**Hand-over: visit to the vocational colleges' purchasing office**

The colleges are fitting out robot training cells. They will tender for a two-finger adaptive gripper for the wrist of a small robot arm, about 800 a year. One lesson handles flat-sided blocks and boxes, the next handles tins and bottles. They don't want to change tools in between.

What it must do:
- Open to 140 mm and close fully. Hold flat parts between faces that stay parallel, and enclose round ones 100 to 130 mm across.
- Grip with a set force of 10 to 125 N a finger.
- Carry 2.5 kg while the arm accelerates at 10 m/s².
- Close from fully open in 0.8 s, and report the opening to 1 mm.
- Keep hold of the part when the emergency stop cuts the supply.

What it must fit:
- 24 V DC, 24 W at most, with Modbus RTU over RS-485.
- At most 1.15 kg without the coupling, 260 mm from coupling face to fingertips, and 235 mm wide when open.
- The coupling already on the arms is 75 mm across. The gripper may not overhang it in the first 40 mm, or the folded wrist will hit it.
- The coupling has a 71 mm socket, 3 mm deep, and four M5 threads on a 63.5 mm circle, 32.5° either side of the opening direction. A 3 mm index pin stands at the rear, 35.5 mm from the centre. Two rows of five spring contacts at 2.54 mm pitch lie 19 mm to the front.

Where it works: indoors, IP40, with students who will run it into things. The colleges' own technicians do the repairs, so fingers and gripping faces must come off with hand tools and the drive left closed. They want a status light visible from the front.

The tender is judged on samples, so each figure above will be measured.

## Design

Heights are from the coupling face. Sideways distances are from the middle.

**One finger that both pinches and wraps**

1. **Loads.** The payload asks 2.5 × (9.8 + 10) = 50 N, or 25 N a pad. At 125 N grip, a friction of 0.2 carries it. The harder case is a fixed part that only one finger touches, because that finger then takes the whole drive torque.

2. **Linkage, not slides.** Two sliding jaws stay parallel but can only pinch. I use a five-bar finger: housing, crank, outer link, phalanx and inner link. Springs hold the outer link against a flat on the crank, so the finger moves as a parallelogram. When an object stops the inner link, the outer link leaves that flat and curls the tip, by up to 35° at the knuckle.

3. **A 100 mm inner link.** It swings from 41.5° outward to 2.8° past upright, which moves each pad 100 × (0.663 + 0.049) = 71 mm. A 120 mm link would still fit under 260 mm, but 125 N on both pads would then ask 30 N m before friction, which is all the drive gives.

4. **Where the grip stays parallel.** The lines of the inner and outer links cross 46 to 55 mm above the inner tip pivot. A force above that crossing presses the finger onto its stop; one well below it curls the tip. The pad spans 6.8 to 71.8 mm, so only its upper quarter pinches parallel at every opening. An M3 screw through the outer link into the crank can lock a finger straight.

**One motor that holds without current**

5. **One upright worm between two sectors.** A cross shaft with a worm under each crank is the alternative. With the cranks 30.6 mm out, a 17 mm worm reaches 39.1 mm before any bearing, and the base ends at 37.5 mm. The single worm stands on the axis and keeps both fingers in step. Its lead angle is atan(3.14 / (2π × 8.1)) = 3.5°, so it locks itself down to a friction of 0.058 and needs no brake unless the vibration test says otherwise.

6. **Ratio 540:1.** Spur stages of 14:56 and 14:42 drive a 45:1 worm. The flat 43 × 16 mm motor turns at 6,480 rpm, so the cranks turn at 72°/s and cover 44.3° in 0.62 s.

7. **Torque.** The need peaks with the links upright: 2 × 125 N × 0.1 m = 25 N m, plus an estimated 2.3 in the bushes. The motor gives 0.18 × 540 × 0.31 = 30 N m at 5.8 A, where its windings take 5.8² × 0.55 = 18.5 W. Its continuous 13.4 N m is enough because the worm holds the grip afterwards, provided the board keeps full current to (13.4 / 30)² = 20% of the time.

8. **Teeth.** The full 30 N m on one sector is 30 / 0.0225 = 1.33 kN. Shared by two teeth, it gives 667 / (9 × 1 × 0.4) = 185 MPa at the root. The sectors are hard-rolled phosphor bronze, throated round a case-hardened, polished 16MnCr5 worm.

9. **Thrust.** Gripping pushes the worm up with that 1.33 kN. A pair of 6 × 17 × 6 angular contact bearings passes it through a shim to the palm plate. Each of the four M2.5 screws sees 333 N over 3.4 mm², 98 MPa, which its preload must exceed. A 688 bearing guides the foot and floats endwise.

**Fingers that students run into things**

10. **Cranks in 7075-T6.** They are weakest where the sector's slot ends, with 4.95 × 12 mm left. Even if all 30 N m bent that section, the stress is 30,000 / 119 = 253 MPa. The other links are 6061-T6.

11. **Pivots.** The cranks turn on 8 mm hardened dowels in flanged polymer bushes. The knuckle and tip pins are 5 mm stainless. The root pins have 4.5 mm journals in acetal bushes.

12. **Springs.** Each finger has two coils of 1 mm square wire. Wound 88° when open, less the play of their legs, they give about 0.4 N m together and about half of that when closed. They must lift the finger's own weight in any attitude.

13. **Fingertip.** The blade is 21 × 4.7 mm. With 125 N at the very top of the pad it sees 125 × 52.8 / 77.3 = 85 MPa. Silicone is moulded round it for grip, and one M5 screw and two dowels hold it to the phalanx.

**A body no wider than its coupling**

14. **Split housing.** The halves part on the plane midway through the fingers, which opens the sector room to the cutter. The base is 75 mm across with a 3 mm wall, and the head is 24 mm thick. A lip and a floor leave 0.6 mm round each crank's hub.

15. **No cables.** The board sits in the bottom cover above the contacts. The motor's header plugs into the board as the cover goes on. No wire enters the fingers. A light pipe brings the status lamp through the front wall.

16. **Position.** Motor Hall sensors at 48 counts a turn give 2π × 100 / 25,920 = 0.024 mm a pad. The zero is found on stops 1.5° past open.

**Making 800 a year**

- Housing halves, cover, palm, carrier, bridge, cranks, links, phalanges and fingertips: milled. A casting would still need every bore machined, and the volume is small for eleven dies. The shapes therefore keep to few holdings, with cutter radii in the corners.
- Thrust bearing seat: bored with the halves screwed together, because the split runs through it.
- Spur gears and layshaft: 42CrMo4, turned and hobbed. All but the first wheel are hardened.
- Worm shaft: turned, case-hardened, its seats ground and its flanks polished.
- Sectors: milled from plate. One shape serves both fingers, turned over.
- Pins, root bushes and light pipe: turned. Springs: coiled. Pads: moulded on primed fingertips.
- Control board: four-layer FR4, its parts placed and reflowed.
- Bought: motor, ball bearings, polymer bushes, dowels, screws, washer, shim, key, contact block and socket.

**Assembly and service**

1. Fit the light pipe, root bushes, crank shafts and cranks with their sectors into the front half. Close the rear half, press in its own root bushes and screw the halves together.
2. With both cranks on their open stops, screw the greased worm in from below. This times the fingers.
3. Fit the thrust bearings from above and clamp them with the end screw. Add the bridge, foot bearing, key and output wheel, then the shim and palm.
4. Raise the motor, carrier and layshaft as one unit onto the bridge, then fit the cover with its board.
5. Drop in the springs. Slide each inner link on upright, pin it and swing it out. Add the outer link, phalanx and fingertip.

A finger comes off at its root and knuckle with a 2 mm hex key, and a fingertip with a 4 mm key.

**Check against the brief**

The model below doesn't yet have the release hole in the palm, and must not go into production without it, nor before the colleges have agreed to one of the two ways of holding flat parts asked about below. If they refuse both, the finger must change first.

- Opening 140 mm: met, 142 mm. Closing fully: met, the pads touch at 44.4° of crank travel, before the closed stops at 45.8°.
- Parallel faces: met on the pad's upper quarter; missed lower down, where the tip can curl, unless the finger is locked. To ask the colleges: may blocks be held in the top 16 mm of the pads, or may the M3 screws go in for that lesson and come out for the tins?
- Enclosing 100 to 130 mm: to be tested.
- 125 N: 27.3 of 30 N m by calculation. The margin rests on worm friction, so to be tested.
- 10 N: to be tested. At full speed the rotor carries 1.3 J and grips a hard part harder than set, so delicate parts need a slow approach, whose speed has to be worked out and set in the board's software.
- 2.5 kg: to be tested. It needs a friction of 0.2 and the part's centre of mass between the pads.
- 0.8 s: 0.62 s plus ramps; to be tested.
- Opening to 1 mm: to be tested. Tooth play of 0.12 mm becomes 0.53 mm a pad, always taken up the same way in a grip. The zero is found with it taken up the other way, so the board must add both pads' play to a gripped part's opening: 1.07 mm with the links upright, falling to 1.07 × 0.749 = 0.80 mm wide open.
- Hold without supply: locks by calculation; to be tested under vibration. It would hold a student's caught hand just as firmly, so the palm needs a plugged hole over the worm's end screw, where a 2 mm key turned clockwise opens the fingers. Whether that screw bears the torque at full grip has to be tested.
- 24 V and RS-485: planned for the board, whose circuit isn't in the model yet and must be added. Modbus and the 24 W peak: to be tested.
- 1.15 kg: met. The design mass is 0.91 kg, and a tally with these solid links comes nearer 1.01 kg.
- 260 mm high: met, 236 mm. 235 mm wide: met, 209 mm, or 213 mm on the stops.
- 75 mm base: met, 2 × 37.5 mm up to 42 mm, if the 40 mm count from the socket's floor. Counted from the coupling's rim, 3 mm higher, the body stands out 0.04 mm a side at the top, and the hollow above the base must then start 1 mm higher. Coupling faces: screws, pin and contacts lie as asked, but the 71 mm spigot and 3 mm notch are drawn without clearance. Their fits, and the notch's 2 mm depth, must be settled from the coupling's drawing.
- IP40: to be tested with the 1 mm wire.
- Hand-tool service: met, with 2 and 4 mm keys and the drive closed. Front light: the pipe is drawn, the lamp still has to be.
- Knocks from students: not shown. The colleges must name the arm's push, and blades, links and pivots be worked out for it.

**Weak spot:** wide open, one finger alone can press a fixed part with 30 / (0.1 × 0.749) = 400 N. The blade then sees 212 MPa with the force 60 mm up, and reaches its yield at the very top of the pad. Full grip needs only 25 × 0.749 + 2.3 = 21 N m there, so the current limit must come down to that near fully open before release.

design.py (build123d, millimetres) builds the pieces and their assembly, and ends with product, the parts list, where each made piece names the folder of its shop programs. Its other words: bodies: what moves as one, the first standing still; joins: how the copies of a body hold; joints: a tree, each at 0 in the pose drawn; stops: copies that meet at the end of a range; loops: pins that close a linkage; couples: gears, screws, belts and cables; springs: their two ends; cables: drawn only; order: each copy with the way it comes from, and how far; show: about six seconds of the product at work; part_of: the larger machine; yearly: how many are made in a year; spec: the ratings, loads, sizes and flows of such a product; lead: screwed in along its way; drives: what moves each axis; tools: tool points with their payload. Part 1 of 2:

FILE: design.py
"""Two-finger adaptive gripper, 140 mm stroke.

One flat motor turns an upright worm through two spur stages. The worm swings two
sectors, and each sector the crank of a five-bar finger. Sizes in mm and degrees.
"""
import functools
import math

from build123d import *


def polar(length, angle):
    return Vector(length, 0).rotate(Axis.Z, angle)


def heading(v):
    return math.degrees(math.atan2(v.Y, v.X))


# ---- Linkage of the right finger, as (x, height); the left one is the same, turned half round
PIVOT_A = Vector(30.6, 57.9)  # crank axis
PIVOT_E = Vector(12.7, 64.4)  # root of the inner link
CRANK_L, OUTER_L, INNER_L = 31.75, 87.3, 100
SPREAD = 41.5  # lean of the inner link when open
CLOSE = 44.3  # crank travel until the pads meet
OVERRUN = 1.5  # past each end of that travel to a stop in the housing; the drive finds its zero on the open one
TIP_CURL = 47.8  # the phalanx turns so far on the outer link, and then lies on a ramp in its fork
CURL, CURL_GRIP, CURL_ROOM = 35, 40, 41  # the knuckle's travel until then, at that crank angle; what the crank's heel leaves free
PIVOT_D = PIVOT_E + polar(INNER_L, 90 - SPREAD)
PIVOT_C = PIVOT_A + polar(INNER_L, 90 - SPREAD)
CRANK_ANGLE = 90 - SPREAD - math.degrees(math.acos((CRANK_L**2 + INNER_L**2 - OUTER_L**2) / (2 * CRANK_L * INNER_L)))
PIVOT_B = PIVOT_A + polar(CRANK_L, CRANK_ANGLE)
OUTER_ANGLE = heading(PIVOT_C - PIVOT_B)
ELBOW = OUTER_ANGLE - CRANK_ANGLE

# ---- Threads and fits
PITCH = {2: 0.4, 2.5: 0.45, 3: 0.5, 5: 0.8}
CLEAR = {2: 2.2, 2.5: 2.9, 3: 3.4, 5: 5.3}
SUNK_HEAD = 2.24  # ISO 10642: head diameter over thread diameter
LEAD_IN = 0.3
PRESS = 0.03  # interference of the bought bushes
SEAT = 0.02  # interference of gears, dowels and tip pins, and the play of a pin in a piece that comes off
RING_PRESS, RING_SLIP, RING_FLOAT = 0.006, 0.006, 0.2  # ball bearings: the turning ring is tight (k5), the outer ring slides (H7) and has end float
END_PLAY, LINK_PLAY = 0.05, 0.1  # a side: at the driven crank, and in the links' forks, which the springs alone must move
FLARE = (1.2, 0.5)  # lead-in at the mouth of a fork: length, and width a side
PIN_D = 5
PIN_BORE, KNUCKLE_BORE = PIN_D - SEAT, PIN_D + SEAT  # the pins keep their nominal size, which the bushes ask for
KNUCKLE_SCREW, KNUCKLE_PIN_SHORT, KNUCKLE_THREAD_DEPTH = (3, 6), 1.5, 6  # a countersunk screw in each end keeps the knuckle pin
KNUCKLE_SINK, KNUCKLE_HEAD = SUNK_HEAD * KNUCKLE_SCREW[0], 5.7  # ISO 10642: its countersink, and the rim of its head as sold, which overlaps the pin's bore
BUSH_OD, BUSH_L, BUSH_FLANGE, BUSH_T = 7, 5, 11, 1
BUSH_PLAY = 0.05
ROOT_D, ROOT_BUSH_OD = 4.5, 6
ROOT_BUSH_L, ROOT_BUSH_FLANGE, ROOT_BUSH_T, ROOT_BUSH_PRESS = 7.4, 8.6, 0.45, 0.05  # its flange lies inside the spring's coil
ROOT_THREAD, ROOT_HEAD_L, ROOT_TAP_DEPTH, ROOT_COLLAR_D, ROOT_LEDGE = (6, 0.5), 1.7, 2.3, 5.3, 3.1  # the root pin's head screws into the cheek, down to a ledge
ROOT_SOCKET = (2, 2)  # across flats, depth
SHAFT_D, SHAFT_L = 8, 20  # crank shaft
HUB_BUSH_OD, HUB_BUSH_L, HUB_BUSH_FLANGE = 10, 5.5, 15

# ---- Housing
BASE_R, BASE_Z = 37.5, 3
SHOULDER_Z, SHOULDER_COVE = 39.3, 6.5
HEAD_HALF, HEAD_TOP, HEAD_ROUND = 12, 92.7, 6
SEAM = 0.25  # chamfer on each half where they meet
NECK = (49.5, 42, -12)  # centre and radius of the hollow between base and head
HIP_R = 12.2  # round the crank axis
CROWN_X, CROWN_R = 13, 12
MOUNT_AT = polar(63.5 / 2, 32.5)  # four M5 x 35 to the wrist coupling
SCALLOP_D, SCALLOP_Z = 9.5, 27
ACCESSORY_AT, ACCESSORY_DEPTH = (6, -28.6), 6
LAMP_Z, LAMP_D, LAMP_COLLAR = 7.1, 3.5, (4.5, 1)
TIE_AT, TIE_SEAT, TIE_BORE, TIE_L = (32.3, 42), 7, 6, 14  # screws that join the halves, from the rear
TIE_THREAD_DEPTH, PALM_THREAD_DEPTH, COVER_THREAD_DEPTH, BRIDGE_THREAD_DEPTH = 8, 5.5, 6.5, 6
BAY_R, BAY_TOP, BAY_CORNER, PILLAR_R = 34.5, 22, 5.2, 4.2  # room for motor and board
COVER_SCREW_AT = polar(31.4, 48)
GEAR_ROOM_TOP, GEAR_ROOM_ARM, GEAR_ROOM_HALF = 37.3, (32.5, 10.9), 16
GEAR_ROOM_FRONT, GEAR_ROOM_REAR = 23, 29.6
PILOT_D, PILOT_TOP = 20, 42  # seat of the gear bridge
SLOT_Z0, SLOT_Z1 = 48.4, 80  # where the crank leaves the head
SLOT_BACK, SLOT_LOW_X, SLOT_COVE_Z = 25.5, 33.8, 72.2  # its back wall, and the centres of its two lower corners
SECTOR_ROOM_HALF, SECTOR_ROOM_LEDGE, SECTOR_ROOM_R, FLANGE_ROOM_D = 4.8, (7.6, 74.1), 3.2, 15.4
SHROUD_AT, SHROUD_R = PIVOT_A + polar(10.1, 96), 1  # a lip over the crank's hub: with the floor under it, no gap to the gears is over 0.7
STOP_FACE, STOP_COVE = (13.6, 24, 26), 5.2  # the stops' faces from the crank axis: start, end of the open one and of the closed one
WORM_ROOM_D, WORM_ROOM_TOP = 18.7, 68
THRUST_D, THRUST_BORE, THRUST_W, THRUST_Z, THRUST_RIB_D = 17, 6, 6, 73, 14
THRUST_SEAT_D, THRUST_JOURNAL = THRUST_D + 2 * RING_SLIP, THRUST_BORE - RING_SLIP  # both rings slide on, and are clamped endwise
SPRING_GROOVE, SPRING_GROOVE_DEPTH, SPRING_SLOT = (4.35, 5.95), 4.8, (2.3, 1.5, 1.9)

# ---- Palm
PALM_L, PALM_W, PALM_T, PALM_Z, PALM_CORNER = 30.6, 21, 3.8, 89, 1.5
PALM_SEAT = PALM_L + 0.2
PALM_BEVEL, PALM_VEE, PALM_VEE_R = 2.6, (8.3, 2.5), 6
PALM_SCREW_AT, PALM_SCREW_SINK = (11.4, 6.4), 0.3
SHIM = (11, THRUST_D, 0.5)  # picked so that the palm's spigot nips the thrust bearings by 0.02
THRUST_TOP = THRUST_Z + 2 * THRUST_W
SPIGOT_D, SPIGOT_H, SPIGOT_HOLLOW = THRUST_D - 0.03, PALM_Z - THRUST_TOP - SHIM[2], 2.5

# ---- Bottom cover and board
COVER_D = 71  # spigot for the wrist coupling
COVER_FLOOR, LIP_H, LIP_PLAY, LIP_W = 1.2, 1.4, 0.05, 1.2
INDEX_D, INDEX_DEPTH = 3, 2  # notch for the coupling's index pin
BOARD_Z, BOARD_T, BOARD_INSET, BOARD_BOSS_R = 2.9, 1.2, 1.7, 2.8
BOARD_SCREWS = [(-8, -28.5), (8, -28.5), (0, 29.8)]
CONTACT_AT, CONTACT_BLOCK, CONTACT_PITCH = (0, -19), (13, 5.4, 2.3), 2.54
CONTACT_WINDOW = (14.6, 7, 1.6)
HEADER_AT, HEADER_COLUMNS, HEADER_PIN, SOCKET_H, SOCKET_DEPTH = (0, 23.6), 6, (0.64, 8), 8.5, 6.5  # 2.54 header under the motor's Hall board, and its socket
LAMP_LEADS_AT, LEAD_RELIEF = (0, -26.4), (6, 0.5)  # width and depth of the reliefs under soldered leads
LEAD_ROWS = [(LAMP_LEADS_AT, CONTACT_PITCH), (HEADER_AT, (HEADER_COLUMNS - 1) * CONTACT_PITCH)]

# ---- Motor and spur gears
MODULE, PINION_TEETH, FIRST_TEETH, OUTPUT_TEETH, SHIFT, BACKLASH = 0.5, 14, 56, 42, 0.3, 0.04
LAY_Y = MODULE * (PINION_TEETH + OUTPUT_TEETH) / 2
MOTOR_Y = LAY_Y - MODULE * (PINION_TEETH + FIRST_TEETH) / 2
MOTOR_Z, MOTOR_D, MOTOR_H, MOTOR_PILOT, MOTOR_FLANGE = 22.3, 43, 16, (12, 1.5), (30, 3.7)
MOTOR_SHAFT_D, MOTOR_FLAT, MOTOR_PCD, MOTOR_SCREW_ANGLE = 4, 1.6, 22, 30
CARRIER_T, CARRIER_ARM, CARRIER_PLATE, CARRIER_CORNER = 3.1, (63, 20.6), (28, 39.5), 4.2
CARRIER_TOP = MOTOR_Z + CARRIER_T
BRIDGE_SCREW_AT, BRIDGE_SPAN, BRIDGE_LOBE_R, BRIDGE_BOSS_TOP = (27, 6), 46, 7, 41.6
BRIDGE_DOWEL = (3, 8)
HALL_BOARD_T, HALL_TAB_W, BELL_H, BELL_WALL = 0.8, 18, 8, 1.5
LAY_BEARING = (4, 9, 2.5)
FOOT_BEARING, FOOT_BEARING_Z = (8, 16, 5), 35.8
LAY_LIP_D, FOOT_LIP_D = 7.6, 14
MOTOR_PINION_Z, MOTOR_PINION_W = 25.7, 3.2
FIRST_W, FIRST_BORE, FIRST_FLAT = 3, 5.5, 2.3
LAY_PINION_Z, LAY_PINION_W, LAY_COLLAR = 28.9, 5, (5.4, 0.3)
BRIDGE_UNDER = LAY_PINION_Z + LAY_PINION_W + LAY_COLLAR[1]
OUTPUT_Z, OUTPUT_W, OUTPUT_BORE = 29.3, 4.5, 6
KEY_W, KEY_L, KEY_SUNK, KEYWAY_TO = 2, 4.2, 1.2, 3.9  # DIN 6885

# ---- Worm and throated sectors
WORM_MODULE, SECTOR_TEETH, WORM_BACKLASH, PRESSURE_ANGLE = 1, 45, 0.06, 20  # axial module; each of the two gives that backlash
SECTOR_R = WORM_MODULE * SECTOR_TEETH / 2
WORM_R = PIVOT_A.X - SECTOR_R
LEAD = math.pi * WORM_MODULE  # one start at 3.5 degrees: it locks itself down to a friction of 0.058
WORM_L, WORM_NECK_D, WORM_COLLAR_D, WORM_COLLAR_L = 17, 10, 8.4, 2
WORM_TOP, WORM_THREAD_DEPTH, WORM_WASHER = THRUST_TOP - 0.3, 6, (3.2, 9, 0.8)  # the shaft ends short, so that the washer clamps both inner rings
SECTOR_STEP = 360 / SECTOR_TEETH
SECTOR_SKEW = SECTOR_STEP / 4  # turned over, the same sector meets the worm's far side half a lead higher
SECTOR_GAPS = [SECTOR_SKEW + k * SECTOR_STEP for k in range(-4, 5)]
SECTOR_END = SECTOR_GAPS[-1]  # both end faces are stops
SECTOR_W, WEB_T, WEB_R, HUB_R, SECTOR_WAIST = 9, 4, 17.3, 8.5, (13, 5.2)
SECTOR_RIM_R, THROAT_R, TIP_CLEARANCE = SECTOR_R + 1.5 * WORM_MODULE, WORM_R - WORM_MODULE, 0.25 * WORM_MODULE
SECTOR_ANGLE = 180 - CLOSE / 2
SECTOR_MARK_R, SECTOR_MARK_D = 19.3, 1.6  # a spot on one face: on both fingers it looks to the front
DRIVE_PIN, DRIVE_PIN_R = (4, 8), 12
WORM_CREST_Z = PIVOT_A.Y - SECTOR_R * math.radians(SECTOR_SKEW + 3 * SECTOR_STEP - CLOSE / 2)
RATIO = SECTOR_TEETH * OUTPUT_TEETH * FIRST_TEETH / PINION_TEETH**2
# Torques in N m. The efficiency is that at stall, with a friction of 0.12 in the worm; 125 N on both pads ask 25 N m, and the bushes 2.3 more
EFFICIENCY, MOTOR_RATED, MOTOR_PEAK, MOTOR_RPM = 0.31, 0.08, 0.18, 6480
PEAK_TORQUE = round(MOTOR_PEAK * RATIO * EFFICIENCY)
# Greased for life with a PAO grease with PTFE, NLGI 2: 3 g on worm and sectors, 1 g on the spur gears and in their open bearings

# ---- Crank: x from A to B
CRANK_T, CRANK_TAIL_R, CRANK_FORK_X = 9, 4.5, HUB_R + 0.2
CRANK_COVES = (12.6, -11.2, -6), (12.6, 10.8, -6)
CRANK_TIP = (24.9, 12.2, 0.8)
STOP_TILT, STOP_R = 33, 5.7  # the flat roof of the outer link's fork, which rests on the crank when the finger is straight
SLOT_HALF = CRANK_T / 2 + BUSH_T + END_PLAY
SHAFT_DEPTH = SHAFT_L / 2 + 0.1 - SLOT_HALF

# ---- Outer link: x from B to C, y toward the palm
OUTER_W, LINK_R, LINK_ROUND = 28, 6, 1.5
KNUCKLE_HALF = CRANK_T / 2 + BUSH_T + LINK_PLAY
LOCK_AT, LOCK_BORE = Vector(1.8, 9.8), (5.8, 3.3)  # an M3 here locks the finger straight
OUTER_OUTLINE = [(0.3, -2.2, 6.1), (18.6, -13.8, -10), (OUTER_L, -2, LINK_R), (86.6, -0.2, LINK_R), (77, 14.2, -10), (18, 18.1, -10), (LOCK_AT.X, LOCK_AT.Y, 5.8)]
OUTER_POCKETS, OUTER_POCKET_R = [(69, 3), (77.5, -6.3)], 3.2  # start and floor of each step
RAMP = (3.7, 25)  # the curl stop between the steps: its ends from the foot of C

# ---- Inner link: x from E to D
INNER_W, FORK_W, FORK_ROOT, FORK_R = 27, 36, 30.3, 2.1
FORK_HALF = HEAD_HALF + ROOT_BUSH_T + LINK_PLAY
STEP_X, STEP_R = (33.6, 40.6), 3.5
TIP_FORK_ROOT = 90.3
CHEEK_HOLES = (18.2, 27.2)
REBATE_AT, REBATE_DEPTH, REBATE_R = (0.7, -3.5), 2.4, 0.8  # its end wall catches a spring's leg as the link slides on

# ---- Phalanx and fingertip: origin at D, x outward, y toward the tip
PHALANX_W, PHALANX_IN, PHALANX_OUT, SEAT_Y, PHALANX_COVE = 14, 5.7, 11.8, 6.2, (5.6, 5)
LUG = PIVOT_A - PIVOT_E
TIP_FORK_HALF = PHALANX_W / 2 + BUSH_T + LINK_PLAY
CHANNEL_W, CHANNEL_DEPTH, CHANNEL_R, CHANNEL_ENDS = 7, 0.7, 5.1, [(8, -13.9), (18.6, 4.3)]
TIP_SCREW_X, TIP_SCREW_SEAT, TIP_SCREW_BORE = 6.6, 11.4, 8.8
TIP_DOWEL, TIP_DOWEL_AT = (2, 6), (9.5, 4.8)
FOOT_TOP, FOOT_KNEE, FOOT_LOW, FOOT_ROUND, FOOT_FLARE, FOOT_COVE = 19, 3, 14.8, 3, 2.5, 2.1
FOOT_EDGE, FOOT_EDGE_L, FOOT_EDGE_PILOT = 2, 13, 0.5  # the round on its sloping edges runs out at the knee
BLADE_X, BLADE_W, BLADE_TOP = (-5.9, -1.2), 21, 69.3
PAD_FACE, PAD_T, PAD_Y, PAD_L, PAD_W, PAD_CORNER, PAD_ROUNDS = -7.7, 7.5, 6.8, 65, 27, 2.5, (0.6, 1.4)
PINCH_Y = 60  # a grip on the pad's upper quarter stays parallel at any opening; on its lower half, the tip curls

# ---- Finger springs of square wire, one under each cheek of the inner link. Wound up by PRELOAD, less the play of their legs, when the finger is open,
# they unwind as it closes, and hold it straight against its own weight in any attitude
WIRE, COIL_R, COIL_PITCH, COIL_TURNS, LEG_R, LEG_L, PRELOAD = 1, 5.05, 1.05, 4, 1.1, 1.1, 88
COIL_Z = 0.52
LEG_SWEEP = math.degrees(math.atan(LEG_R / COIL_R))
COIL_START = -90 + LEG_SWEEP  # from the inner link's axis; the upper leg stands at its back edge

MIN = (Align.CENTER, Align.CENTER, Align.MIN)
MAX = (Align.CENTER, Align.CENTER, Align.MAX)


# ================================================================ Outlines and features
def belt(wheels):
    """A face whose edge runs anticlockwise on tangents round circles (x, y, r); r < 0 is a hollow, 0 a sharp corner."""
    runs, edges = [], []
    for (x0, y0, r0), (x1, y1, r1) in zip(wheels, wheels[1:] + wheels[:1]):
        way = math.atan2(y1 - y0, x1 - x0) - math.asin((r1 - r0) / math.hypot(x1 - x0, y1 - y0))
        out = Vector(math.sin(way), -math.cos(way))
        runs.append((Vector(x0, y0) + out * r0, Vector(x1, y1) + out * r1, r1))
    for (start, end, r), (onward, _, _) in zip(runs, runs[1:] + runs[:1]):
        edges.append(Edge.make_line(start, end))
        if r:
            edges.append(Edge.make_tangent_arc(end, end - start, onward))
    return Face(Wire(edges))


def rounded(corners):
    """A face from anticlockwise corners (x, y, radius)."""
    wheels, points = [], [Vector(x, y) for x, y, _ in corners]
    for k, (_, _, r) in enumerate(corners):
        a, b = (points[k] - points[k - 1]).normalized(), (points[(k + 1) % len(points)] - points[k]).normalized()
        turn = a.cross(b).Z
        wheels.append(wheel(points[k] + (b - a) * (r / abs(turn)), math.copysign(r, turn)))
    return belt(wheels)


def wheel(at, r):
    return (at.X, at.Y, r)


def both_sides(corners):
    """The right half of an outline, bottom to top, with its mirror image."""
    return corners + [(-x, y, r) for x, y, r in corners[::-1]]


def four(x, y):
    return [(x, y), (-x, y), (-x, -y), (x, -y)]


def tapped_hole(size, depth):
    """A blind thread down from each location, with its deeper pilot hole."""
    Cylinder(size / 2, depth, align=MAX, mode=Mode.SUBTRACT)
    Cylinder((size - PITCH[size]) / 2, depth + 2 * PITCH[size], align=MAX, mode=Mode.SUBTRACT)


def dowel_hole(d, depth):
    """A blind reamed hole down from each location, drilled a little deeper."""
    Cylinder(d / 2, depth, align=MAX, mode=Mode.SUBTRACT)
    Cylinder(d / 2 - 0.1, depth + 0.6, align=MAX, mode=Mode.SUBTRACT)


def lead_in(d):
    """A chamfer in the mouth of the hole below each location."""
    Cone(d / 2, d / 2 + LEAD_IN, LEAD_IN, align=MAX, mode=Mode.SUBTRACT)


def sunk_hole(size, depth, below=0.0):
    """A clearance hole whose countersink lets the head lie so far below the face."""
    mouth, bore = SUNK_HEAD * size / 2 + below, CLEAR[size] / 2
    Cylinder(bore, depth, align=MAX, mode=Mode.SUBTRACT)
    Cone(bore, mouth, mouth - bore, align=MAX, mode=Mode.SUBTRACT)


def faces_at(half):
    """The two sides of a plate, each looking outward."""
    return Plane.XY.offset(half), Plane((0, 0, -half), (1, 0, 0), (0, 0, -1))


def pivot_hole(x, y, d, half):
    """A reamed hole through a plate or fork, led in from both sides."""
    with Locations((x, y, 0)):
        Cylinder(d / 2, 2 * half, mode=Mode.SUBTRACT)
        with Locations(*faces_at(half)):
            lead_in(d)


def turned(profile):
    """The section of a turned piece from (diameter, z) points."""
    return Plane.XZ * Face(Wire.make_polygon([(d / 2, z) for d, z in profile]))


def gear(teeth, shift):
    """The outline of an involute spur gear."""
    pitch_r, alpha = MODULE * teeth / 2, math.radians(PRESSURE_ANGLE)
    base, tip, root = pitch_r * math.cos(alpha), pitch_r + MODULE * (1 + shift), pitch_r - MODULE * (1.25 - shift)
    thick = MODULE * (math.pi / 2 + 2 * shift * math.tan(alpha)) - BACKLASH

    def half(r):
        roll = math.acos(min(base / r, 1))
        return math.degrees(thick / 2 / pitch_r + math.tan(alpha) - alpha - math.tan(roll) + roll)

    low, edges = max(base, root), []
    for a in (360 * k / teeth for k in range(teeth)):
        rise, fall = ([polar(r, a + s * half(r)) for r in (low, (low + tip) / 2, tip)[::-s]] for s in (-1, 1))
        foot, heel, onward = polar(root, a - half(low)), polar(root, a + half(low)), polar(root, a + 360 / teeth - half(low))
        edges += [Edge.make_line(foot, rise[0])] if low > root else []
        edges += [Edge.make_three_point_arc(*rise), Edge.make_three_point_arc(rise[2], polar(tip, a), fall[0]), Edge.make_three_point_arc(*fall)]
        edges += [Edge.make_line(fall[2], heel)] if low > root else []
        edges.append(Edge.make_line(heel, onward))
    return Face(Wire(edges))


def flatted(d, flat):
    """A round section with one flat, so far from its axis."""
    with BuildSketch() as section:
        Circle(d / 2)
        split(bisect_by=Plane.YZ.offset(flat), keep=Keep.BOTTOM)
    return section.sketch


# ================================================================ Body
SKIN_PROFILE = [(0, BASE_Z, 0), (BASE_R, BASE_Z, 0), NECK, wheel(PIVOT_A, HIP_R), (CROWN_X, HEAD_TOP - CROWN_R, CROWN_R), (0, HEAD_TOP, 0)]


@functools.cache
def skin():
    """Both halves as one solid: a turned form with two flats, its edges rounded."""
    with BuildPart() as body:
        revolve(Plane.XZ * belt(SKIN_PROFILE), Axis.Z)
        with BuildSketch(Plane.YZ):
            with Locations(*[(s * (HEAD_HALF + 20), SHOULDER_Z + 40) for s in (1, -1)]):
                RectangleRounded(40, 80, SHOULDER_COVE)
        extrude(amount=50, both=True, mode=Mode.SUBTRACT)
        flats = body.edges().filter_by(lambda e: abs((e @ 0.5).Y) > HEAD_HALF - 0.1 and (e @ 0.5).Z > SHOULDER_Z - 0.1)
        fillet(flats.filter_by(lambda e: abs((e @ 0.5).X) > 0.1 or e.geom_type != GeomType.LINE or (e @ 0.5).Z > PIVOT_A.Y), HEAD_ROUND)
    return body.part


def bay_outline(inset=0.0):
    """The round room in the base, with a pillar for each pair of screws."""
    pillars = [belt([(*bolt, PILLAR_R + inset), (*screw, PILLAR_R + inset)]) for bolt, screw in zip(four(MOUNT_AT.X, MOUNT_AT.Y), four(COVER_SCREW_AT.X, COVER_SCREW_AT.Y))]
    with BuildSketch() as bay:
        Circle(BAY_R - inset)
        add(pillars, mode=Mode.SUBTRACT)
        fillet(bay.vertices().filter_by(lambda v: abs(math.hypot(v.X, v.Y) - BAY_R + inset) < 0.01 and abs(v.Y) > 1), BAY_CORNER - inset)
    return bay.face()


def gear_room_outline():
    (x, y), half = GEAR_ROOM_ARM, GEAR_ROOM_HALF
    return rounded(both_sides([(half, -GEAR_ROOM_FRONT, BAY_CORNER), (half, -y, 3), (x, -y, BAY_CORNER), (x, y, BAY_CORNER), (half, y, 3), (half, GEAR_ROOM_REAR, BAY_CORNER)]))


def slot_outline():
    """The wider mouth, outside the shroud, through which the right crank leaves the head."""
    r = SECTOR_ROOM_R
    return belt([(SLOT_LOW_X, SLOT_Z0 + r, r), (50, SLOT_Z0, 0), (50, SLOT_Z1, 0), (SLOT_BACK + r, SLOT_Z1 - r, r), (SLOT_BACK + r, SLOT_COVE_Z, r), wheel(SHROUD_AT, -SHROUD_R)])


def sector_room_outline():
    """The room for both cranks and sectors. A ramp in its floor is the closed stop, and a nose in its roof the open one."""
    opened, shut, (start, high, low) = SECTOR_ANGLE - SECTOR_END - OVERRUN, SECTOR_ANGLE + SECTOR_END + CLOSE + OVERRUN, STOP_FACE

    def on_face(angle, at, aside, r):
        return wheel(PIVOT_A + polar(at, angle) + polar(aside, angle + 90), r)

    return belt(both_sides([on_face(shut, low, 0, 0), on_face(shut, start, STOP_COVE, -STOP_COVE), (50, SLOT_Z0, 0), (50, SLOT_Z1, 0), (SHROUD_AT.X + 2 * SHROUD_R, SLOT_Z1, 0), wheel(SHROUD_AT, -SHROUD_R),
                            on_face(opened, start, -SHROUD_R, -SHROUD_R), on_face(opened, high, SECTOR_ROOM_R, SECTOR_ROOM_R), (*SECTOR_ROOM_LEDGE, -SECTOR_ROOM_R)]))


ROOTS = [Vector(s * PIVOT_E.X, PIVOT_E.Y) for s in (1, -1)]
CRANK_AXES = [Vector(s * PIVOT_A.X, PIVOT_A.Y) for s in (1, -1)]


def spring_slot_ends(side):
    """The centres of the ends of the slot that takes a spring's lower leg, on the right (1) or the left (-1)."""
    angle, run = 90 - SPREAD + COIL_START + LEG_SWEEP, SPRING_SLOT[0] - SPRING_SLOT[1]
    ends = [PIVOT_E + polar(sum(SPRING_GROOVE) / 2, angle) + polar(s * run / 2, angle + 90) for s in (-1, 1)]
    return [Vector(side * at.X, at.Y) for at in ends]


@functools.cache
def housing_half(side):
    """What the halves share. side is -1 for the front and 1 for the rear."""
    outside = Plane((0, side * HEAD_HALF, 0), (-side, 0, 0), (0, side, 0))
    inside = Plane((0, side * SLOT_HALF, 0), (side, 0, 0), (0, -side, 0))
    underside = Plane((0, 0, BASE_Z), (1, 0, 0), (0, 0, -1))
    with BuildPart() as half:
        add(skin())
        split(bisect_by=Plane.XZ, keep=Keep.TOP if side < 0 else Keep.BOTTOM)
        chamfer(half.edges().filter_by(lambda e: abs((e @ 0.3).Y) + abs((e @ 0.7).Y) < 0.01 and (e @ 0.5).Z > BASE_Z + 1), SEAM)
        # Rooms for the motor, the gears, the sectors and the worm
        extrude(bay_outline(), BAY_TOP, dir=(0, 0, 1), mode=Mode.SUBTRACT)
        extrude(gear_room_outline(), GEAR_ROOM_TOP, dir=(0, 0, 1), mode=Mode.SUBTRACT)
        Cylinder(PILOT_D / 2, PILOT_TOP, align=MIN, mode=Mode.SUBTRACT)
        Cylinder(WORM_ROOM_D / 2, WORM_ROOM_TOP, align=MIN, mode=Mode.SUBTRACT)
        extrude(Plane.XZ * sector_room_outline(), SECTOR_ROOM_HALF, both=True, mode=Mode.SUBTRACT)
        with BuildSketch(Plane.XZ):
            add(slot_outline())
            mirror(about=Plane.YZ)
            with Locations(*CRANK_AXES):
                Circle(FLANGE_ROOM_D / 2)
        extrude(amount=SLOT_HALF, both=True, mode=Mode.SUBTRACT)
        # Seat of the thrust bearings, open to the palm
        with Locations((0, 0, PALM_Z)):
            CounterBoreHole(THRUST_RIB_D / 2, THRUST_SEAT_D / 2, PALM_Z - THRUST_Z, PALM_Z - WORM_ROOM_TOP)
            lead_in(THRUST_SEAT_D)
        # Pivots: the crank shafts are tight in the front half and slide into the rear one
        with Locations(inside), Locations(*CRANK_AXES):
            dowel_hole(SHAFT_D + side * SEAT, SHAFT_DEPTH)
            lead_in(SHAFT_D + side * SEAT)
        with Locations(outside), Locations(*ROOTS):
            Cylinder(ROOT_BUSH_OD / 2, HEAD_HALF - SECTOR_ROOM_HALF, align=MAX, mode=Mode.SUBTRACT)
            lead_in(ROOT_BUSH_OD)
        with BuildSketch(outside):
            with Locations(*ROOTS):
                Circle(SPRING_GROOVE[1])
                Circle(SPRING_GROOVE[0], mode=Mode.SUBTRACT)
        extrude(amount=-SPRING_GROOVE_DEPTH, mode=Mode.SUBTRACT)
        with BuildSketch(outside):
            for hand in (1, -1):
                add(belt([wheel(at, SPRING_SLOT[1] / 2) for at in spring_slot_ends(hand)]))
        extrude(amount=-SPRING_GROOVE_DEPTH - SPRING_SLOT[2], mode=Mode.SUBTRACT)
        # Palm seat
        with Locations((0, 0, PALM_Z)):
            Box(PALM_SEAT, 3 * HEAD_HALF, 10, align=MIN, mode=Mode.SUBTRACT)
            with Locations(*four(*PALM_SCREW_AT)):
                tapped_hole(2.5, PALM_THREAD_DEPTH)
        # Bolt holes to the coupling, under their scallops
        with Locations(*four(MOUNT_AT.X, MOUNT_AT.Y)):
            Cylinder(CLEAR[5] / 2, SCALLOP_Z, align=MIN, mode=Mode.SUBTRACT)
            with Locations((0, 0, SCALLOP_Z)):
                Cylinder(SCALLOP_D / 2, 30, align=MIN, mode=Mode.SUBTRACT)
        # Threads for the cover and the gear bridge
        with Locations(underside), Locations(*four(COVER_SCREW_AT.X, COVER_SCREW_AT.Y)):
            tapped_hole(3, COVER_THREAD_DEPTH)
        with Locations(underside.offset(BASE_Z - GEAR_ROOM_TOP)), Locations(*four(*BRIDGE_SCREW_AT)):
            tapped_hole(3, BRIDGE_THREAD_DEPTH)
    return half.part


def make_front_housing():
    with BuildPart() as housing:
        add(housing_half(-1))
        with Locations(*[Pos(s * TIE_AT[0], 0, TIE_AT[1]) * Rot(-90, 0, 0) for s in (1, -1)]):
            tapped_hole(3, TIE_THREAD_DEPTH)
        with Locations(*[(s * ACCESSORY_AT[0], ACCESSORY_AT[1], SHOULDER_Z) for s in (1, -1)]):
            tapped_hole(3, ACCESSORY_DEPTH)
        with Locations(Plane.XZ.offset(BASE_R)), Locations((0, LAMP_Z)):
            Cylinder(LAMP_D / 2, 5, align=MAX, mode=Mode.SUBTRACT)
    return housing.part


def make_rear_housing():
    with BuildPart() as housing:
        add(housing_half(1))
        with Locations(*[Pos(s * TIE_AT[0], TIE_SEAT, TIE_AT[1]) * Rot(-90, 0, 0) for s in (1, -1)]):
            Cylinder(TIE_BORE / 2, BASE_R, align=MIN, mode=Mode.SUBTRACT)
            Cylinder(CLEAR[3] / 2, TIE_SEAT, align=MAX, mode=Mode.SUBTRACT)
    return housing.part


def palm_vee():
    half, depth = PALM_VEE
    return rounded([(0, PALM_T - depth, PALM_VEE_R), (2 * half, PALM_T + depth, 0), (-2 * half, PALM_T + depth, 0)])


def make_palm():
    with BuildPart() as palm:
        with BuildSketch():
            RectangleRounded(PALM_L, PALM_W, PALM_CORNER)
        extrude(amount=PALM_T)
        edge, drop = PALM_W / 2, PALM_BEVEL * math.tan(math.radians(30))
        bevelled = rounded(both_sides([(edge + PALM_BEVEL, -1, 0), (edge + PALM_BEVEL, PALM_T - 2 * drop, 0), (edge - PALM_BEVEL, PALM_T, 0)]))
        extrude(Plane.YZ * bevelled, PALM_L, both=True, mode=Mode.INTERSECT)
        extrude(Plane.XZ * palm_vee(), PALM_W, both=True, mode=Mode.SUBTRACT)
        with Locations((0, 0, PALM_T)), Locations(*four(*PALM_SCREW_AT)):
            sunk_hole(2.5, PALM_T, PALM_SCREW_SINK)
        Cylinder(SPIGOT_D / 2, SPIGOT_H, align=MAX)
        chamfer(palm.edges().sort_by(Axis.Z)[0], LEAD_IN)
        with Locations((0, 0, -SPIGOT_H)):
            Cylinder(SHIM[0] / 2, SPIGOT_HOLLOW, align=MIN, mode=Mode.SUBTRACT)
    return palm.part


def cover_relief():
    """The hollow under the board, less the three bosses that carry it."""
    room, bosses = bay_outline(LIP_W), [belt([(x, y, BOARD_BOSS_R), (1.3 * x, 1.3 * y, BOARD_BOSS_R)]) for x, y in BOARD_SCREWS]
    with BuildSketch() as relief:
        add(room)
        add(bosses, mode=Mode.SUBTRACT)
        fillet(relief.vertices().filter_by(lambda v: min(boss.distance_to(v) for boss in bosses) < 0.01 and room.outer_wire().distance_to(v) < 0.01), 1.6)
    return relief.face()


def make_cover():
    with BuildPart() as cover:
        Cylinder(COVER_D / 2, BASE_Z, align=MIN)
        chamfer(cover.edges().sort_by(Axis.Z)[0], LEAD_IN)
        extrude(bay_outline(LIP_PLAY), BASE_Z + LIP_H, dir=(0, 0, 1))
        extrude(Plane.XY.offset(BOARD_Z) * bay_outline(LIP_W), 5, dir=(0, 0, 1), mode=Mode.SUBTRACT)
        extrude(Plane.XY.offset(COVER_FLOOR) * cover_relief(), 5, dir=(0, 0, 1), mode=Mode.SUBTRACT)
        with BuildSketch(Plane.XY.offset(COVER_FLOOR)):
            for at, length in LEAD_ROWS:
                with Locations(at):
                    SlotCenterToCenter(length, LEAD_RELIEF[0])
        extrude(amount=-LEAD_RELIEF[1], mode=Mode.SUBTRACT)
        with BuildSketch():
            with Locations(CONTACT_AT):
                RectangleRounded(*CONTACT_WINDOW)
            with Locations(*four(MOUNT_AT.X, MOUNT_AT.Y)):
                Circle(CLEAR[5] / 2)
            with Locations(*BOARD_SCREWS):
                Circle(2 / 2)
        extrude(amount=BASE_Z, mode=Mode.SUBTRACT)
        with Locations(faces_at(0)[1]), Locations(*four(COVER_SCREW_AT.X, COVER_SCREW_AT.Y)):
            sunk_hole(3, BASE_Z, 0.1)
        with Locations((0, COVER_D / 2)):
            Cylinder(INDEX_D / 2, INDEX_DEPTH, align=MIN, mode=Mode.SUBTRACT)
    return cover.part


def light_pipe_profile():
    (collar_d, collar_l), wall = LAMP_COLLAR, BASE_R - BAY_R
    d = LAMP_D - 0.1  # room for the adhesive
    return [(0, -collar_l), (collar_d, -collar_l), (collar_d, 0), (d, 0), (d, wall + 0.1 - LEAD_IN), (d - 2 * LEAD_IN, wall + 0.1), (0, wall + 0.1)]


def make_light_pipe():
    with BuildPart() as pipe:
        revolve(turned(light_pipe_profile()), Axis.Z)
    return pipe.part


def make_board():
    with BuildPart() as board:
        extrude(bay_outline(BOARD_INSET), BOARD_T, dir=(0, 0, 1))
        with Locations(*BOARD_SCREWS):
            Hole(CLEAR[2] / 2)
    return board.part


# ================================================================ Drive
def arm_outline(middle):
    """The bar that reaches the four bridge screws, joined to a middle part."""
    with BuildSketch() as plan:
        RectangleRounded(*CARRIER_ARM, CARRIER_CORNER)
        add(middle)
        fillet(plan.vertices().filter_by(lambda v: abs(abs(v.Y) - CARRIER_ARM[1] / 2) < 0.01 and abs(v.X) < BRIDGE_SPAN / 2), CARRIER_CORNER)
    return plan.face()


def carrier_outline():
    half, front = CARRIER_PLATE[0] / 2, MOTOR_Y - MOTOR_FLANGE[0] / 2
    return arm_outline(rounded(both_sides([(half, front, 3), (half, front + CARRIER_PLATE[1], 3)])))


def bridge_outline():
    return arm_outline(belt([(0, 0, BRIDGE_LOBE_R), (0, LAY_Y + 1, BRIDGE_LOBE_R)]))


MOTOR_SCREWS = [Vector(0, MOTOR_Y) + polar(MOTOR_PCD / 2, MOTOR_SCREW_ANGLE + 120 * k) for k in range(3)]
BRIDGE_DOWELS = [(s * BRIDGE_SCREW_AT[0], 0) for s in (1, -1)]
LAY_SEAT_D, FOOT_SEAT_D = LAY_BEARING[1] + RING_SLIP, FOOT_BEARING[1] + RING_SLIP
LAY_TOP_SEAT_D = LAY_BEARING[1] - RING_PRESS  # this bearing stays in the bridge, and the layshaft slides into it
LAY_JOURNALS = LAY_BEARING[0] + RING_PRESS, LAY_BEARING[0] - RING_SLIP  # lower, upper


def make_carrier():
    with BuildPart() as carrier:
        extrude(carrier_outline(), CARRIER_T, dir=(0, 0, 1))
        with Locations(Plane.XY.offset(CARRIER_T)):
            with Locations((0, MOTOR_Y)):
                Hole(MOTOR_PILOT[0] / 2)
            with Locations((0, LAY_Y)):
                CounterBoreHole(LAY_LIP_D / 2, LAY_SEAT_D / 2, LAY_BEARING[2])
                lead_in(LAY_SEAT_D)
            with Locations(*MOTOR_SCREWS):
                sunk_hole(3, CARRIER_T, 0.1)
            with Locations(*four(*BRIDGE_SCREW_AT)):
                Hole(CLEAR[3] / 2)
            with Locations(*BRIDGE_DOWELS):
                Hole((BRIDGE_DOWEL[0] - SEAT) / 2)
                lead_in(BRIDGE_DOWEL[0] - SEAT)
        with Locations(faces_at(0)[1]), Locations((0, -MOTOR_Y)):
            lead_in(MOTOR_PILOT[0])
    return carrier.part


BRIDGE_H, BRIDGE_LEG, BRIDGE_BOSS_H = (z - CARRIER_TOP for z in (GEAR_ROOM_TOP, BRIDGE_UNDER, BRIDGE_BOSS_TOP))
FOOT_SEAT = FOOT_BEARING_Z + FOOT_BEARING[2] + RING_FLOAT - CARRIER_TOP
BRIDGE_BOSS_D = PILOT_D - 0.03


def make_bridge():
    with BuildPart() as bridge:
        extrude(bridge_outline(), BRIDGE_H, dir=(0, 0, 1))
        Cylinder(BRIDGE_BOSS_D / 2, BRIDGE_BOSS_H, align=MIN)
        chamfer(bridge.edges().group_by(Axis.Z)[-1], LEAD_IN)
        Box(BRIDGE_SPAN, 60, BRIDGE_LEG, align=MIN, mode=Mode.SUBTRACT)
        with Locations(faces_at(-BRIDGE_LEG)[1]):
            CounterBoreHole(FOOT_LIP_D / 2, FOOT_SEAT_D / 2, FOOT_SEAT - BRIDGE_LEG)
            lead_in(FOOT_SEAT_D)
            with Locations((0, -LAY_Y)):
                CounterBoreHole(LAY_LIP_D / 2, LAY_TOP_SEAT_D / 2, LAY_BEARING[2] + RING_FLOAT)
                lead_in(LAY_TOP_SEAT_D)
        with Locations(faces_at(0)[1]):
            with Locations(*four(*BRIDGE_SCREW_AT)):
                Hole(CLEAR[3] / 2)
            with Locations(*BRIDGE_DOWELS):
                Hole((BRIDGE_DOWEL[0] + SEAT) / 2)
                lead_in(BRIDGE_DOWEL[0] + SEAT)
    return bridge.part


def flatted_lead_in(d, flat):
    """A countersink below each location, deep enough to lead the flat in too."""
    Cone(flat, d / 2 + LEAD_IN, d / 2 + LEAD_IN - flat, align=MAX, mode=Mode.SUBTRACT)


def make_motor_pinion():
    with BuildPart() as pinion:
        extrude(gear(PINION_TEETH, SHIFT), MOTOR_PINION_W)
        extrude(flatted(MOTOR_SHAFT_D, MOTOR_FLAT), MOTOR_PINION_W, mode=Mode.SUBTRACT)
        with Locations(faces_at(0)[1]):
            flatted_lead_in(MOTOR_SHAFT_D, MOTOR_FLAT)
    return pinion.part


def make_first_wheel():
    with BuildPart() as first:
        extrude(gear(FIRST_TEETH, -SHIFT), FIRST_W)
        extrude(flatted(FIRST_BORE, FIRST_FLAT), FIRST_W, mode=Mode.SUBTRACT)
        with Locations((0, 0, FIRST_W)):
            flatted_lead_in(FIRST_BORE, FIRST_FLAT)
    return first.part


def make_output_wheel():
    with BuildPart() as output:
        extrude(gear(OUTPUT_TEETH, -SHIFT), OUTPUT_W)
        with Locations(Plane.XY.offset(OUTPUT_W)):
            Hole(OUTPUT_BORE / 2)
            lead_in(OUTPUT_BORE)
        Box(KEYWAY_TO, KEY_W, OUTPUT_W, align=(Align.MIN, Align.CENTER, Align.MIN), mode=Mode.SUBTRACT)
    return output.part


LAY_SEAT = CARRIER_TOP - LAY_PINION_Z  # the layshaft's origin is its pinion's lower face


def layshaft_profile(teeth_d):
    (journal, upper), seat, stub, c = LAY_JOURNALS, FIRST_BORE + SEAT, LAY_BEARING[2] - 0.1, LEAD_IN
    top = LAY_PINION_W + LAY_COLLAR[1]
    return [(0, LAY_SEAT - stub), (journal - 2 * c, LAY_SEAT - stub), (journal, LAY_SEAT - stub + c), (journal, LAY_SEAT), (seat - 2 * c, LAY_SEAT), (seat, LAY_SEAT + c), (seat, 0),
            (teeth_d, 0), (teeth_d, LAY_PINION_W), (LAY_COLLAR[0], LAY_PINION_W), (LAY_COLLAR[0], top), (upper, top), (upper, top + stub - c), (upper - 2 * c, top + stub), (0, top + stub)]


def make_layshaft():
    with BuildPart() as shaft:
        revolve(turned(layshaft_profile(FIRST_BORE + 0.2)), Axis.Z)
        with Locations((FIRST_FLAT, 0, 0)):
            Box(2, FIRST_BORE, -LAY_SEAT, align=(Align.MIN, Align.CENTER, Align.MAX), mode=Mode.SUBTRACT)
        extrude(gear(PINION_TEETH, SHIFT), LAY_PINION_W)
    return shaft.part


WORM_TIP_D, WORM_ROOT_D = 2 * (WORM_R + WORM_MODULE), 2 * (THROAT_R - TIP_CLEARANCE)
WORM_GROOVE_FLOOR = LEAD / 2 + WORM_BACKLASH - 2.5 * WORM_MODULE * math.tan(math.radians(PRESSURE_ANGLE))
WORM_GROOVE_Z = WORM_CREST_Z - PIVOT_A.Y + LEAD / 2  # middle of a groove on the +x side


def worm_profile():
    """From the wheel's seat up to that of the thrust bearings; the origin is the middle of the worm."""
    seat, foot, c, end, run = OUTPUT_BORE + SEAT, FOOT_BEARING[0] + RING_PRESS, LEAD_IN, WORM_L / 2, 2
    bottom, shoulder, neck, thrust, top = (z - PIVOT_A.Y for z in (OUTPUT_Z, OUTPUT_Z + OUTPUT_W, FOOT_BEARING_Z + FOOT_BEARING[2], THRUST_Z, WORM_TOP))
    return [(0, bottom), (seat - 2 * c, bottom), (seat, bottom + c), (seat, shoulder), (foot - 2 * c, shoulder), (foot, shoulder + c), (foot, neck), (WORM_NECK_D, neck),
            (WORM_NECK_D, -end), (WORM_TIP_D, run - end), (WORM_TIP_D, end - run), (WORM_NECK_D, end), (WORM_NECK_D, thrust - WORM_COLLAR_L), (WORM_COLLAR_D, thrust - WORM_COLLAR_L),
            (WORM_COLLAR_D, thrust), (THRUST_JOURNAL, thrust), (THRUST_JOURNAL, top - c), (THRUST_JOURNAL - 2 * c, top), (0, top)]


def key_outline():
    """The key's plan, along the shaft from its end."""
    return belt([(-KEY_W / 2, -2, 0), (KEY_W / 2, -2, 0), (0, KEY_L - KEY_W / 2, KEY_W / 2)])


def make_worm_shaft():
    low, high = WORM_ROOT_D / 2, WORM_TIP_D / 2 + 0.2
    floor, mouth = WORM_GROOVE_FLOOR / 2, WORM_GROOVE_FLOOR / 2 + (high - low) * math.tan(math.radians(PRESSURE_ANGLE))
    section = Plane.XZ * Face(Wire.make_polygon([(low, -floor), (high, -mouth), (high, mouth), (low, floor)]))
    turn = Solid.sweep(section, Wire([Edge.make_helix(LEAD, LEAD, WORM_R)]), is_frenet=True)
    with BuildPart() as shaft:
        revolve(turned(worm_profile()), Axis.Z)
        for k in range(-4, 3):
            add(Pos(0, 0, WORM_GROOVE_Z + k * LEAD) * turn, mode=Mode.SUBTRACT)
        keyway = Plane((0, OUTPUT_BORE / 2 - KEY_SUNK, OUTPUT_Z - PIVOT_A.Y), (-1, 0, 0), (0, 1, 0))
        extrude(keyway * key_outline(), KEY_W, mode=Mode.SUBTRACT)
        with Locations((0, 0, WORM_TOP - PIVOT_A.Y)):
            tapped_hole(3, WORM_THREAD_DEPTH)
    return shaft.part


def sector_outline():
    """One end face runs out in a tooth gap; the other is bevelled back to the last gap."""
    (waist, cove), end, last = SECTOR_WAIST, SECTOR_END, SECTOR_GAPS[0]
    bevel = [wheel(polar(SECTOR_R - WORM_MODULE - TIP_CLEARANCE, -end), 0), wheel(polar(SECTOR_RIM_R + 0.5, last), 0), wheel(polar(32, last), 0)]
    with BuildSketch() as outline:
        add(belt([(0, 0, HUB_R), wheel(polar(waist, -end) + polar(cove, -end - 90), -cove), *bevel, wheel(polar(32, end), 0), wheel(polar(waist, end) + polar(cove, end + 90), -cove)]))
        Circle(SECTOR_RIM_R, mode=Mode.INTERSECT)
    return outline.face()


def sector_flank(side, depth, z):
    """A point on one flank (side 1 or -1) of the gap that lies on x, in the section at z: the worm's envelope, so that they touch along a line.
    depth runs from 0, outside the rim, to 1, which the worm's tip makes."""
    outer, slant, rise = WORM_R - 1.5 * WORM_MODULE, math.tan(math.radians(PRESSURE_ANGLE)), LEAD / 2 / math.pi
    reach = outer + depth * (math.sqrt((WORM_TIP_D / 2) ** 2 - z**2) - outer)
    r = math.hypot(reach, z)
    along = rise * math.atan2(z, reach) + side * (LEAD / 4 + WORM_BACKLASH / 2 - (r - WORM_R) * slant)
    touch = (reach - WORM_R) / (side * slant * reach / r + rise * z / r**2)  # where the flank's normal passes through the pitch point
    return Vector(PIVOT_A.X - reach, touch, z).rotate(Axis.Z, math.degrees((along - touch) / SECTOR_R))


def sector_root(z):
    """The bottom of that gap."""
    middle = sector_flank(1, 1, z) + sector_flank(-1, 1, z)
    return polar(PIVOT_A.X - math.sqrt((WORM_TIP_D / 2 + TIP_CLEARANCE) ** 2 - z**2), heading(middle)) + Vector(0, 0, z)


def tooth_gap():
    sections = []
    for k in range(-3, 4):
        z = k * (SECTOR_W / 2 + 0.1) / 3
        down, up = [sector_flank(1, depth, z) for depth in (0, 0.6, 1)], [sector_flank(-1, depth, z) for depth in (1, 0.6, 0)]
        arcs = [Edge.make_three_point_arc(*points) for points in (down, (down[2], sector_root(z), up[0]), up)]
        sections.append(Wire([*arcs, Edge.make_line(up[2], down[0])]))
    return Solid.make_loft(sections)


def make_sector():
    gap = tooth_gap()
    with BuildPart() as sector:
        extrude(sector_outline(), SECTOR_W / 2, both=True)
        with Locations(*faces_at(WEB_T / 2)):
            Cylinder(WEB_R, SECTOR_W, align=MIN, mode=Mode.SUBTRACT)
        chamfer(sector.edges().filter_by(lambda e: e.geom_type == GeomType.CIRCLE and math.isclose(e.radius, HUB_R)), LEAD_IN)
        Torus(PIVOT_A.X, THROAT_R, mode=Mode.SUBTRACT)
        with Locations(*[Rot(0, 0, angle) for angle in SECTOR_GAPS]):
            add(gap, mode=Mode.SUBTRACT)
        pivot_hole(0, 0, HUB_BUSH_OD, WEB_T / 2)
        pivot_hole(DRIVE_PIN_R, 0, DRIVE_PIN[0] - SEAT, WEB_T / 2)
        with Locations((SECTOR_MARK_R, 0, SECTOR_W / 2)):
            Cone(0, SECTOR_MARK_D / 2, SECTOR_MARK_D / 2, align=MAX, mode=Mode.SUBTRACT)
    return sector.part


# ================================================================ Fingers
DRIVE_PIN_AT = polar(DRIVE_PIN_R, SECTOR_ANGLE - CRANK_ANGLE)

CRANK_LOCK_AT = Vector(CRANK_L, 0) + LOCK_AT.rotate(Axis.Z, ELBOW)


def crank_outline():
    """The outer link rests on the nose's long flat when straight; curled, it stays clear of the heel."""
    straight, knuckle, nose, heel = ELBOW - STOP_TILT, Vector(CRANK_L, 0), 8, 2.5
    curled, hub = straight - CURL_ROOM, (0, 0, HUB_R)
    return belt([wheel(DRIVE_PIN_AT, CRANK_TAIL_R), hub, CRANK_COVES[0],
                 wheel(knuckle + polar(STOP_R - heel, curled) + polar(3, curled - 90), heel),
                 wheel(knuckle + polar((STOP_R - nose) / math.cos(math.radians(CURL_ROOM / 2)), straight - CURL_ROOM / 2), nose),
                 wheel(knuckle + polar(STOP_R - 1, straight) + polar(11, straight + 90), 1), CRANK_TIP, CRANK_COVES[1], hub])


def make_crank():
    with BuildPart() as crank:
        extrude(crank_outline(), CRANK_T / 2, both=True)
        with Locations((CRANK_FORK_X, 0, 0)):
            Box(40, 40, WEB_T + END_PLAY, align=(Align.MAX, Align.CENTER, Align.CENTER), mode=Mode.SUBTRACT)
        pivot_hole(0, 0, HUB_BUSH_OD, CRANK_T / 2)
        pivot_hole(CRANK_L, 0, BUSH_OD, CRANK_T / 2)
        pivot_hole(DRIVE_PIN_AT.X, DRIVE_PIN_AT.Y, DRIVE_PIN[0] - SEAT, CRANK_T / 2)
        with Locations(CRANK_LOCK_AT):
            Hole(3 / 2)
    return crank.part


def fork_gap(root, r, half, eye, way):
    """The plan of a fork as (x, z), from its root out past an eye at x = eye (way is 1 or -1), flared where the eye ends."""
    (length, wider), end = FLARE, eye + way * LINK_R
    edge = [(root, half, r), (end - way * length, half, 0), (end + way * length, half + 2 * wider, 0), (end + way * 14, half + 2 * wider, 0)]
    return rounded(([(x, -z, r) for x, z, r in edge] + edge[::-1])[::way])


def outer_pocket(start):
    """One step of the fork at C."""
    return fork_gap(start, OUTER_POCKET_R, TIP_FORK_HALF, OUTER_L, 1)


RAMP_ANGLE = heading(LUG) - math.degrees(math.asin((LINK_R - PHALANX_IN) / LUG.length)) + TIP_CURL - OUTER_ANGLE  # that of the curled phalanx's underside
RAMP_FOOT = Vector(OUTER_L, 0) + polar(LINK_R, RAMP_ANGLE - 90)


def knuckle_flank():
    """The middle of the straight edge under the knuckle fork's two eyes, and its direction."""
    edge = belt(OUTER_OUTLINE).edges().filter_by(GeomType.LINE).sort_by(Axis.X)[0]
    return edge @ 0.5, (edge % 0.5) * math.copysign(1, (edge % 0.5).Y)


def make_outer_link():
    middle, along = knuckle_flank()
    with BuildPart() as link:
        extrude(belt(OUTER_OUTLINE), OUTER_W / 2, both=True)
        fillet(link.edges().filter_by(Plane.XY), LINK_ROUND)
        with Locations(Location(polar(STOP_R, -STOP_TILT), -STOP_TILT)):
            Box(30, 50, 2 * KNUCKLE_HALF, align=(Align.MAX, Align.CENTER, Align.CENTER), mode=Mode.SUBTRACT)
        with BuildSketch(Plane(middle, (0, 0, 1), along)):
            with Locations((KNUCKLE_HALF, 0), (-KNUCKLE_HALF, 0)):
                RegularPolygon(FLARE[1], 4)
        extrude(amount=12, both=True, mode=Mode.SUBTRACT)
        for start, floor in OUTER_POCKETS:
            extrude(Plane.XZ.offset(-floor) * outer_pocket(start), 20, dir=(0, 1, 0), mode=Mode.SUBTRACT)
        with Locations(Location(RAMP_FOOT - polar(RAMP[0], RAMP_ANGLE), RAMP_ANGLE)):
            Box(RAMP[1] - RAMP[0], 3 * LINK_R, 2 * TIP_FORK_HALF, align=(Align.MAX, Align.MIN, Align.CENTER), mode=Mode.SUBTRACT)
        with Locations(*faces_at(OUTER_W / 2)):
            CounterSinkHole(KNUCKLE_BORE / 2, KNUCKLE_SINK / 2, OUTER_W / 2, 90)
        pivot_hole(OUTER_L, 0, PIN_BORE, OUTER_W / 2)
        with Locations(LOCK_AT), Locations(*faces_at(OUTER_W / 2)):
            CounterBoreHole(CLEAR[3] / 2, LOCK_BORE[0] / 2, LOCK_BORE[1], OUTER_W / 2)
    return link.part


def inner_plan(past):
    """The inner link from its gripping face, as (x, z), running past both pivots."""
    (out, back), wide, slim = STEP_X, FORK_W / 2, INNER_W / 2
    edge = [(-past, wide, 0), (out, wide - STEP_R, STEP_R), (back, slim + STEP_R, -STEP_R), (INNER_L + past, slim, 0)]
    return belt([(x, -z, r) for x, z, r in edge] + edge[::-1])


def inner_forks():
    """The gaps of the forks at E and at D."""
    return [fork_gap(FORK_ROOT, FORK_R, FORK_HALF, 0, -1), fork_gap(TIP_FORK_ROOT, FORK_R, TIP_FORK_HALF, INNER_L, 1)]


def rebate_plan():
    """Both rebates for the springs' legs, as (x, z)."""
    end, half = REBATE_AT[0], FORK_HALF + REBATE_DEPTH
    return rounded([(-2 * LINK_R, -half, 0), (end, -half, REBATE_R), (end, half, REBATE_R), (-2 * LINK_R, half, 0)])


def make_inner_link():
    with BuildPart() as link:
        extrude(belt([(0, 0, LINK_R), (INNER_L, 0, LINK_R)]), FORK_W, both=True)
        extrude(Plane.XZ * inner_plan(2 * LINK_R), 2 * LINK_R, both=True, mode=Mode.INTERSECT)
        fillet(link.edges().filter_by(lambda e: abs((e @ 0.5).Z) > INNER_W / 2 - 0.01 and abs((e % 0.5).Y) < 0.99 or e.geom_type == GeomType.CIRCLE), LINK_ROUND)
        for gap in inner_forks():
            extrude(Plane.XZ * gap, 2 * LINK_R, both=True, mode=Mode.SUBTRACT)
        extrude(Plane.XZ.offset(-REBATE_AT[1]) * rebate_plan(), LINK_R, dir=(0, -1, 0), mode=Mode.SUBTRACT)
        with Locations(*faces_at(FORK_W / 2)):
            CounterBoreHole(ROOT_D / 2, (ROOT_THREAD[0] - ROOT_THREAD[1]) / 2, ROOT_LEDGE, FORK_W / 2)
            Cylinder(ROOT_THREAD[0] / 2, ROOT_TAP_DEPTH, align=MAX, mode=Mode.SUBTRACT)
        pivot_hole(INNER_L, 0, PIN_BORE, INNER_W / 2)
        with Locations(*[(x, 0) for x in CHEEK_HOLES]):
            Hole(3 / 2)
    return link.part


def phalanx_outline():
    y, r = PHALANX_COVE
    return belt([(-PHALANX_IN, SEAT_Y, 0), (0, 0, PHALANX_IN), wheel(LUG, LINK_R), (PHALANX_OUT + r, y, -r), (PHALANX_OUT, SEAT_Y, 0)])


def channel_floor():
    """What stays of the phalanx in the shallow channel round its outer eye."""
    (x0, y0), (x1, y1) = CHANNEL_ENDS
    return belt([(-15, 15, 0), (-15, -20, 0), (x0 - CHANNEL_R, -20, 0), (x0, y0, -CHANNEL_R), wheel(LUG, LINK_R - CHANNEL_DEPTH), (x1, y1, -CHANNEL_R), (x1 - CHANNEL_R, 15, 0)])


TIP_DOWELS = [(TIP_DOWEL_AT[0], SEAT_Y, s * TIP_DOWEL_AT[1]) for s in (1, -1)]
TIP_DOWEL_DEPTH = TIP_DOWEL[1] / 2 + 0.1


def make_phalanx():
    with BuildPart() as phalanx:
        extrude(phalanx_outline(), PHALANX_W / 2, both=True)
        extrude(phalanx_outline() - channel_floor(), CHANNEL_W / 2, both=True, mode=Mode.SUBTRACT)
        pivot_hole(0, 0, BUSH_OD, PHALANX_W / 2)
        pivot_hole(LUG.X, LUG.Y, BUSH_OD, PHALANX_W / 2)
        with Locations(Pos(TIP_SCREW_X, SEAT_Y) * Rot(-90, 0, 0)):
            Hole(5 / 2)
        with Locations(*[Pos(at) * Rot(-90, 0, 0) for at in TIP_DOWELS]):
            dowel_hole(TIP_DOWEL[0] - SEAT, TIP_DOWEL_DEPTH)
            lead_in(TIP_DOWEL[0] - SEAT)
    return phalanx.part


def fingertip_outline(cove=FOOT_COVE):
    front, back = BLADE_X
    return rounded([(front, SEAT_Y, 0), (PHALANX_OUT, SEAT_Y, 0), (PHALANX_OUT, FOOT_LOW, FOOT_ROUND), (FOOT_KNEE, FOOT_TOP, 0), (back, FOOT_TOP, cove), (back, BLADE_TOP, 0.5), (front, BLADE_TOP, 0.5)])


FOOT_SLOPE = Vector(FOOT_KNEE - PHALANX_OUT, FOOT_TOP - FOOT_LOW).normalized()
FOOT_EDGE_END = Vector(FOOT_KNEE, FOOT_TOP) + polar(FOOT_EDGE_PILOT, heading(FOOT_SLOPE) - 90)


@functools.cache
def fingertip_blank():
    """Blade and foot, before the rounds and holes."""
    back, side = BLADE_X[1], PHALANX_W / 2
    with BuildPart() as tip:
        extrude(fingertip_outline(), BLADE_W / 2, both=True)
        with BuildSketch(Plane.XZ):
            with Locations(*[(back + 10, s * (side + 10)) for s in (1, -1)]):
                RectangleRounded(20, 20, FOOT_FLARE)
        extrude(amount=-2 * FOOT_TOP, mode=Mode.SUBTRACT)
    return tip.part
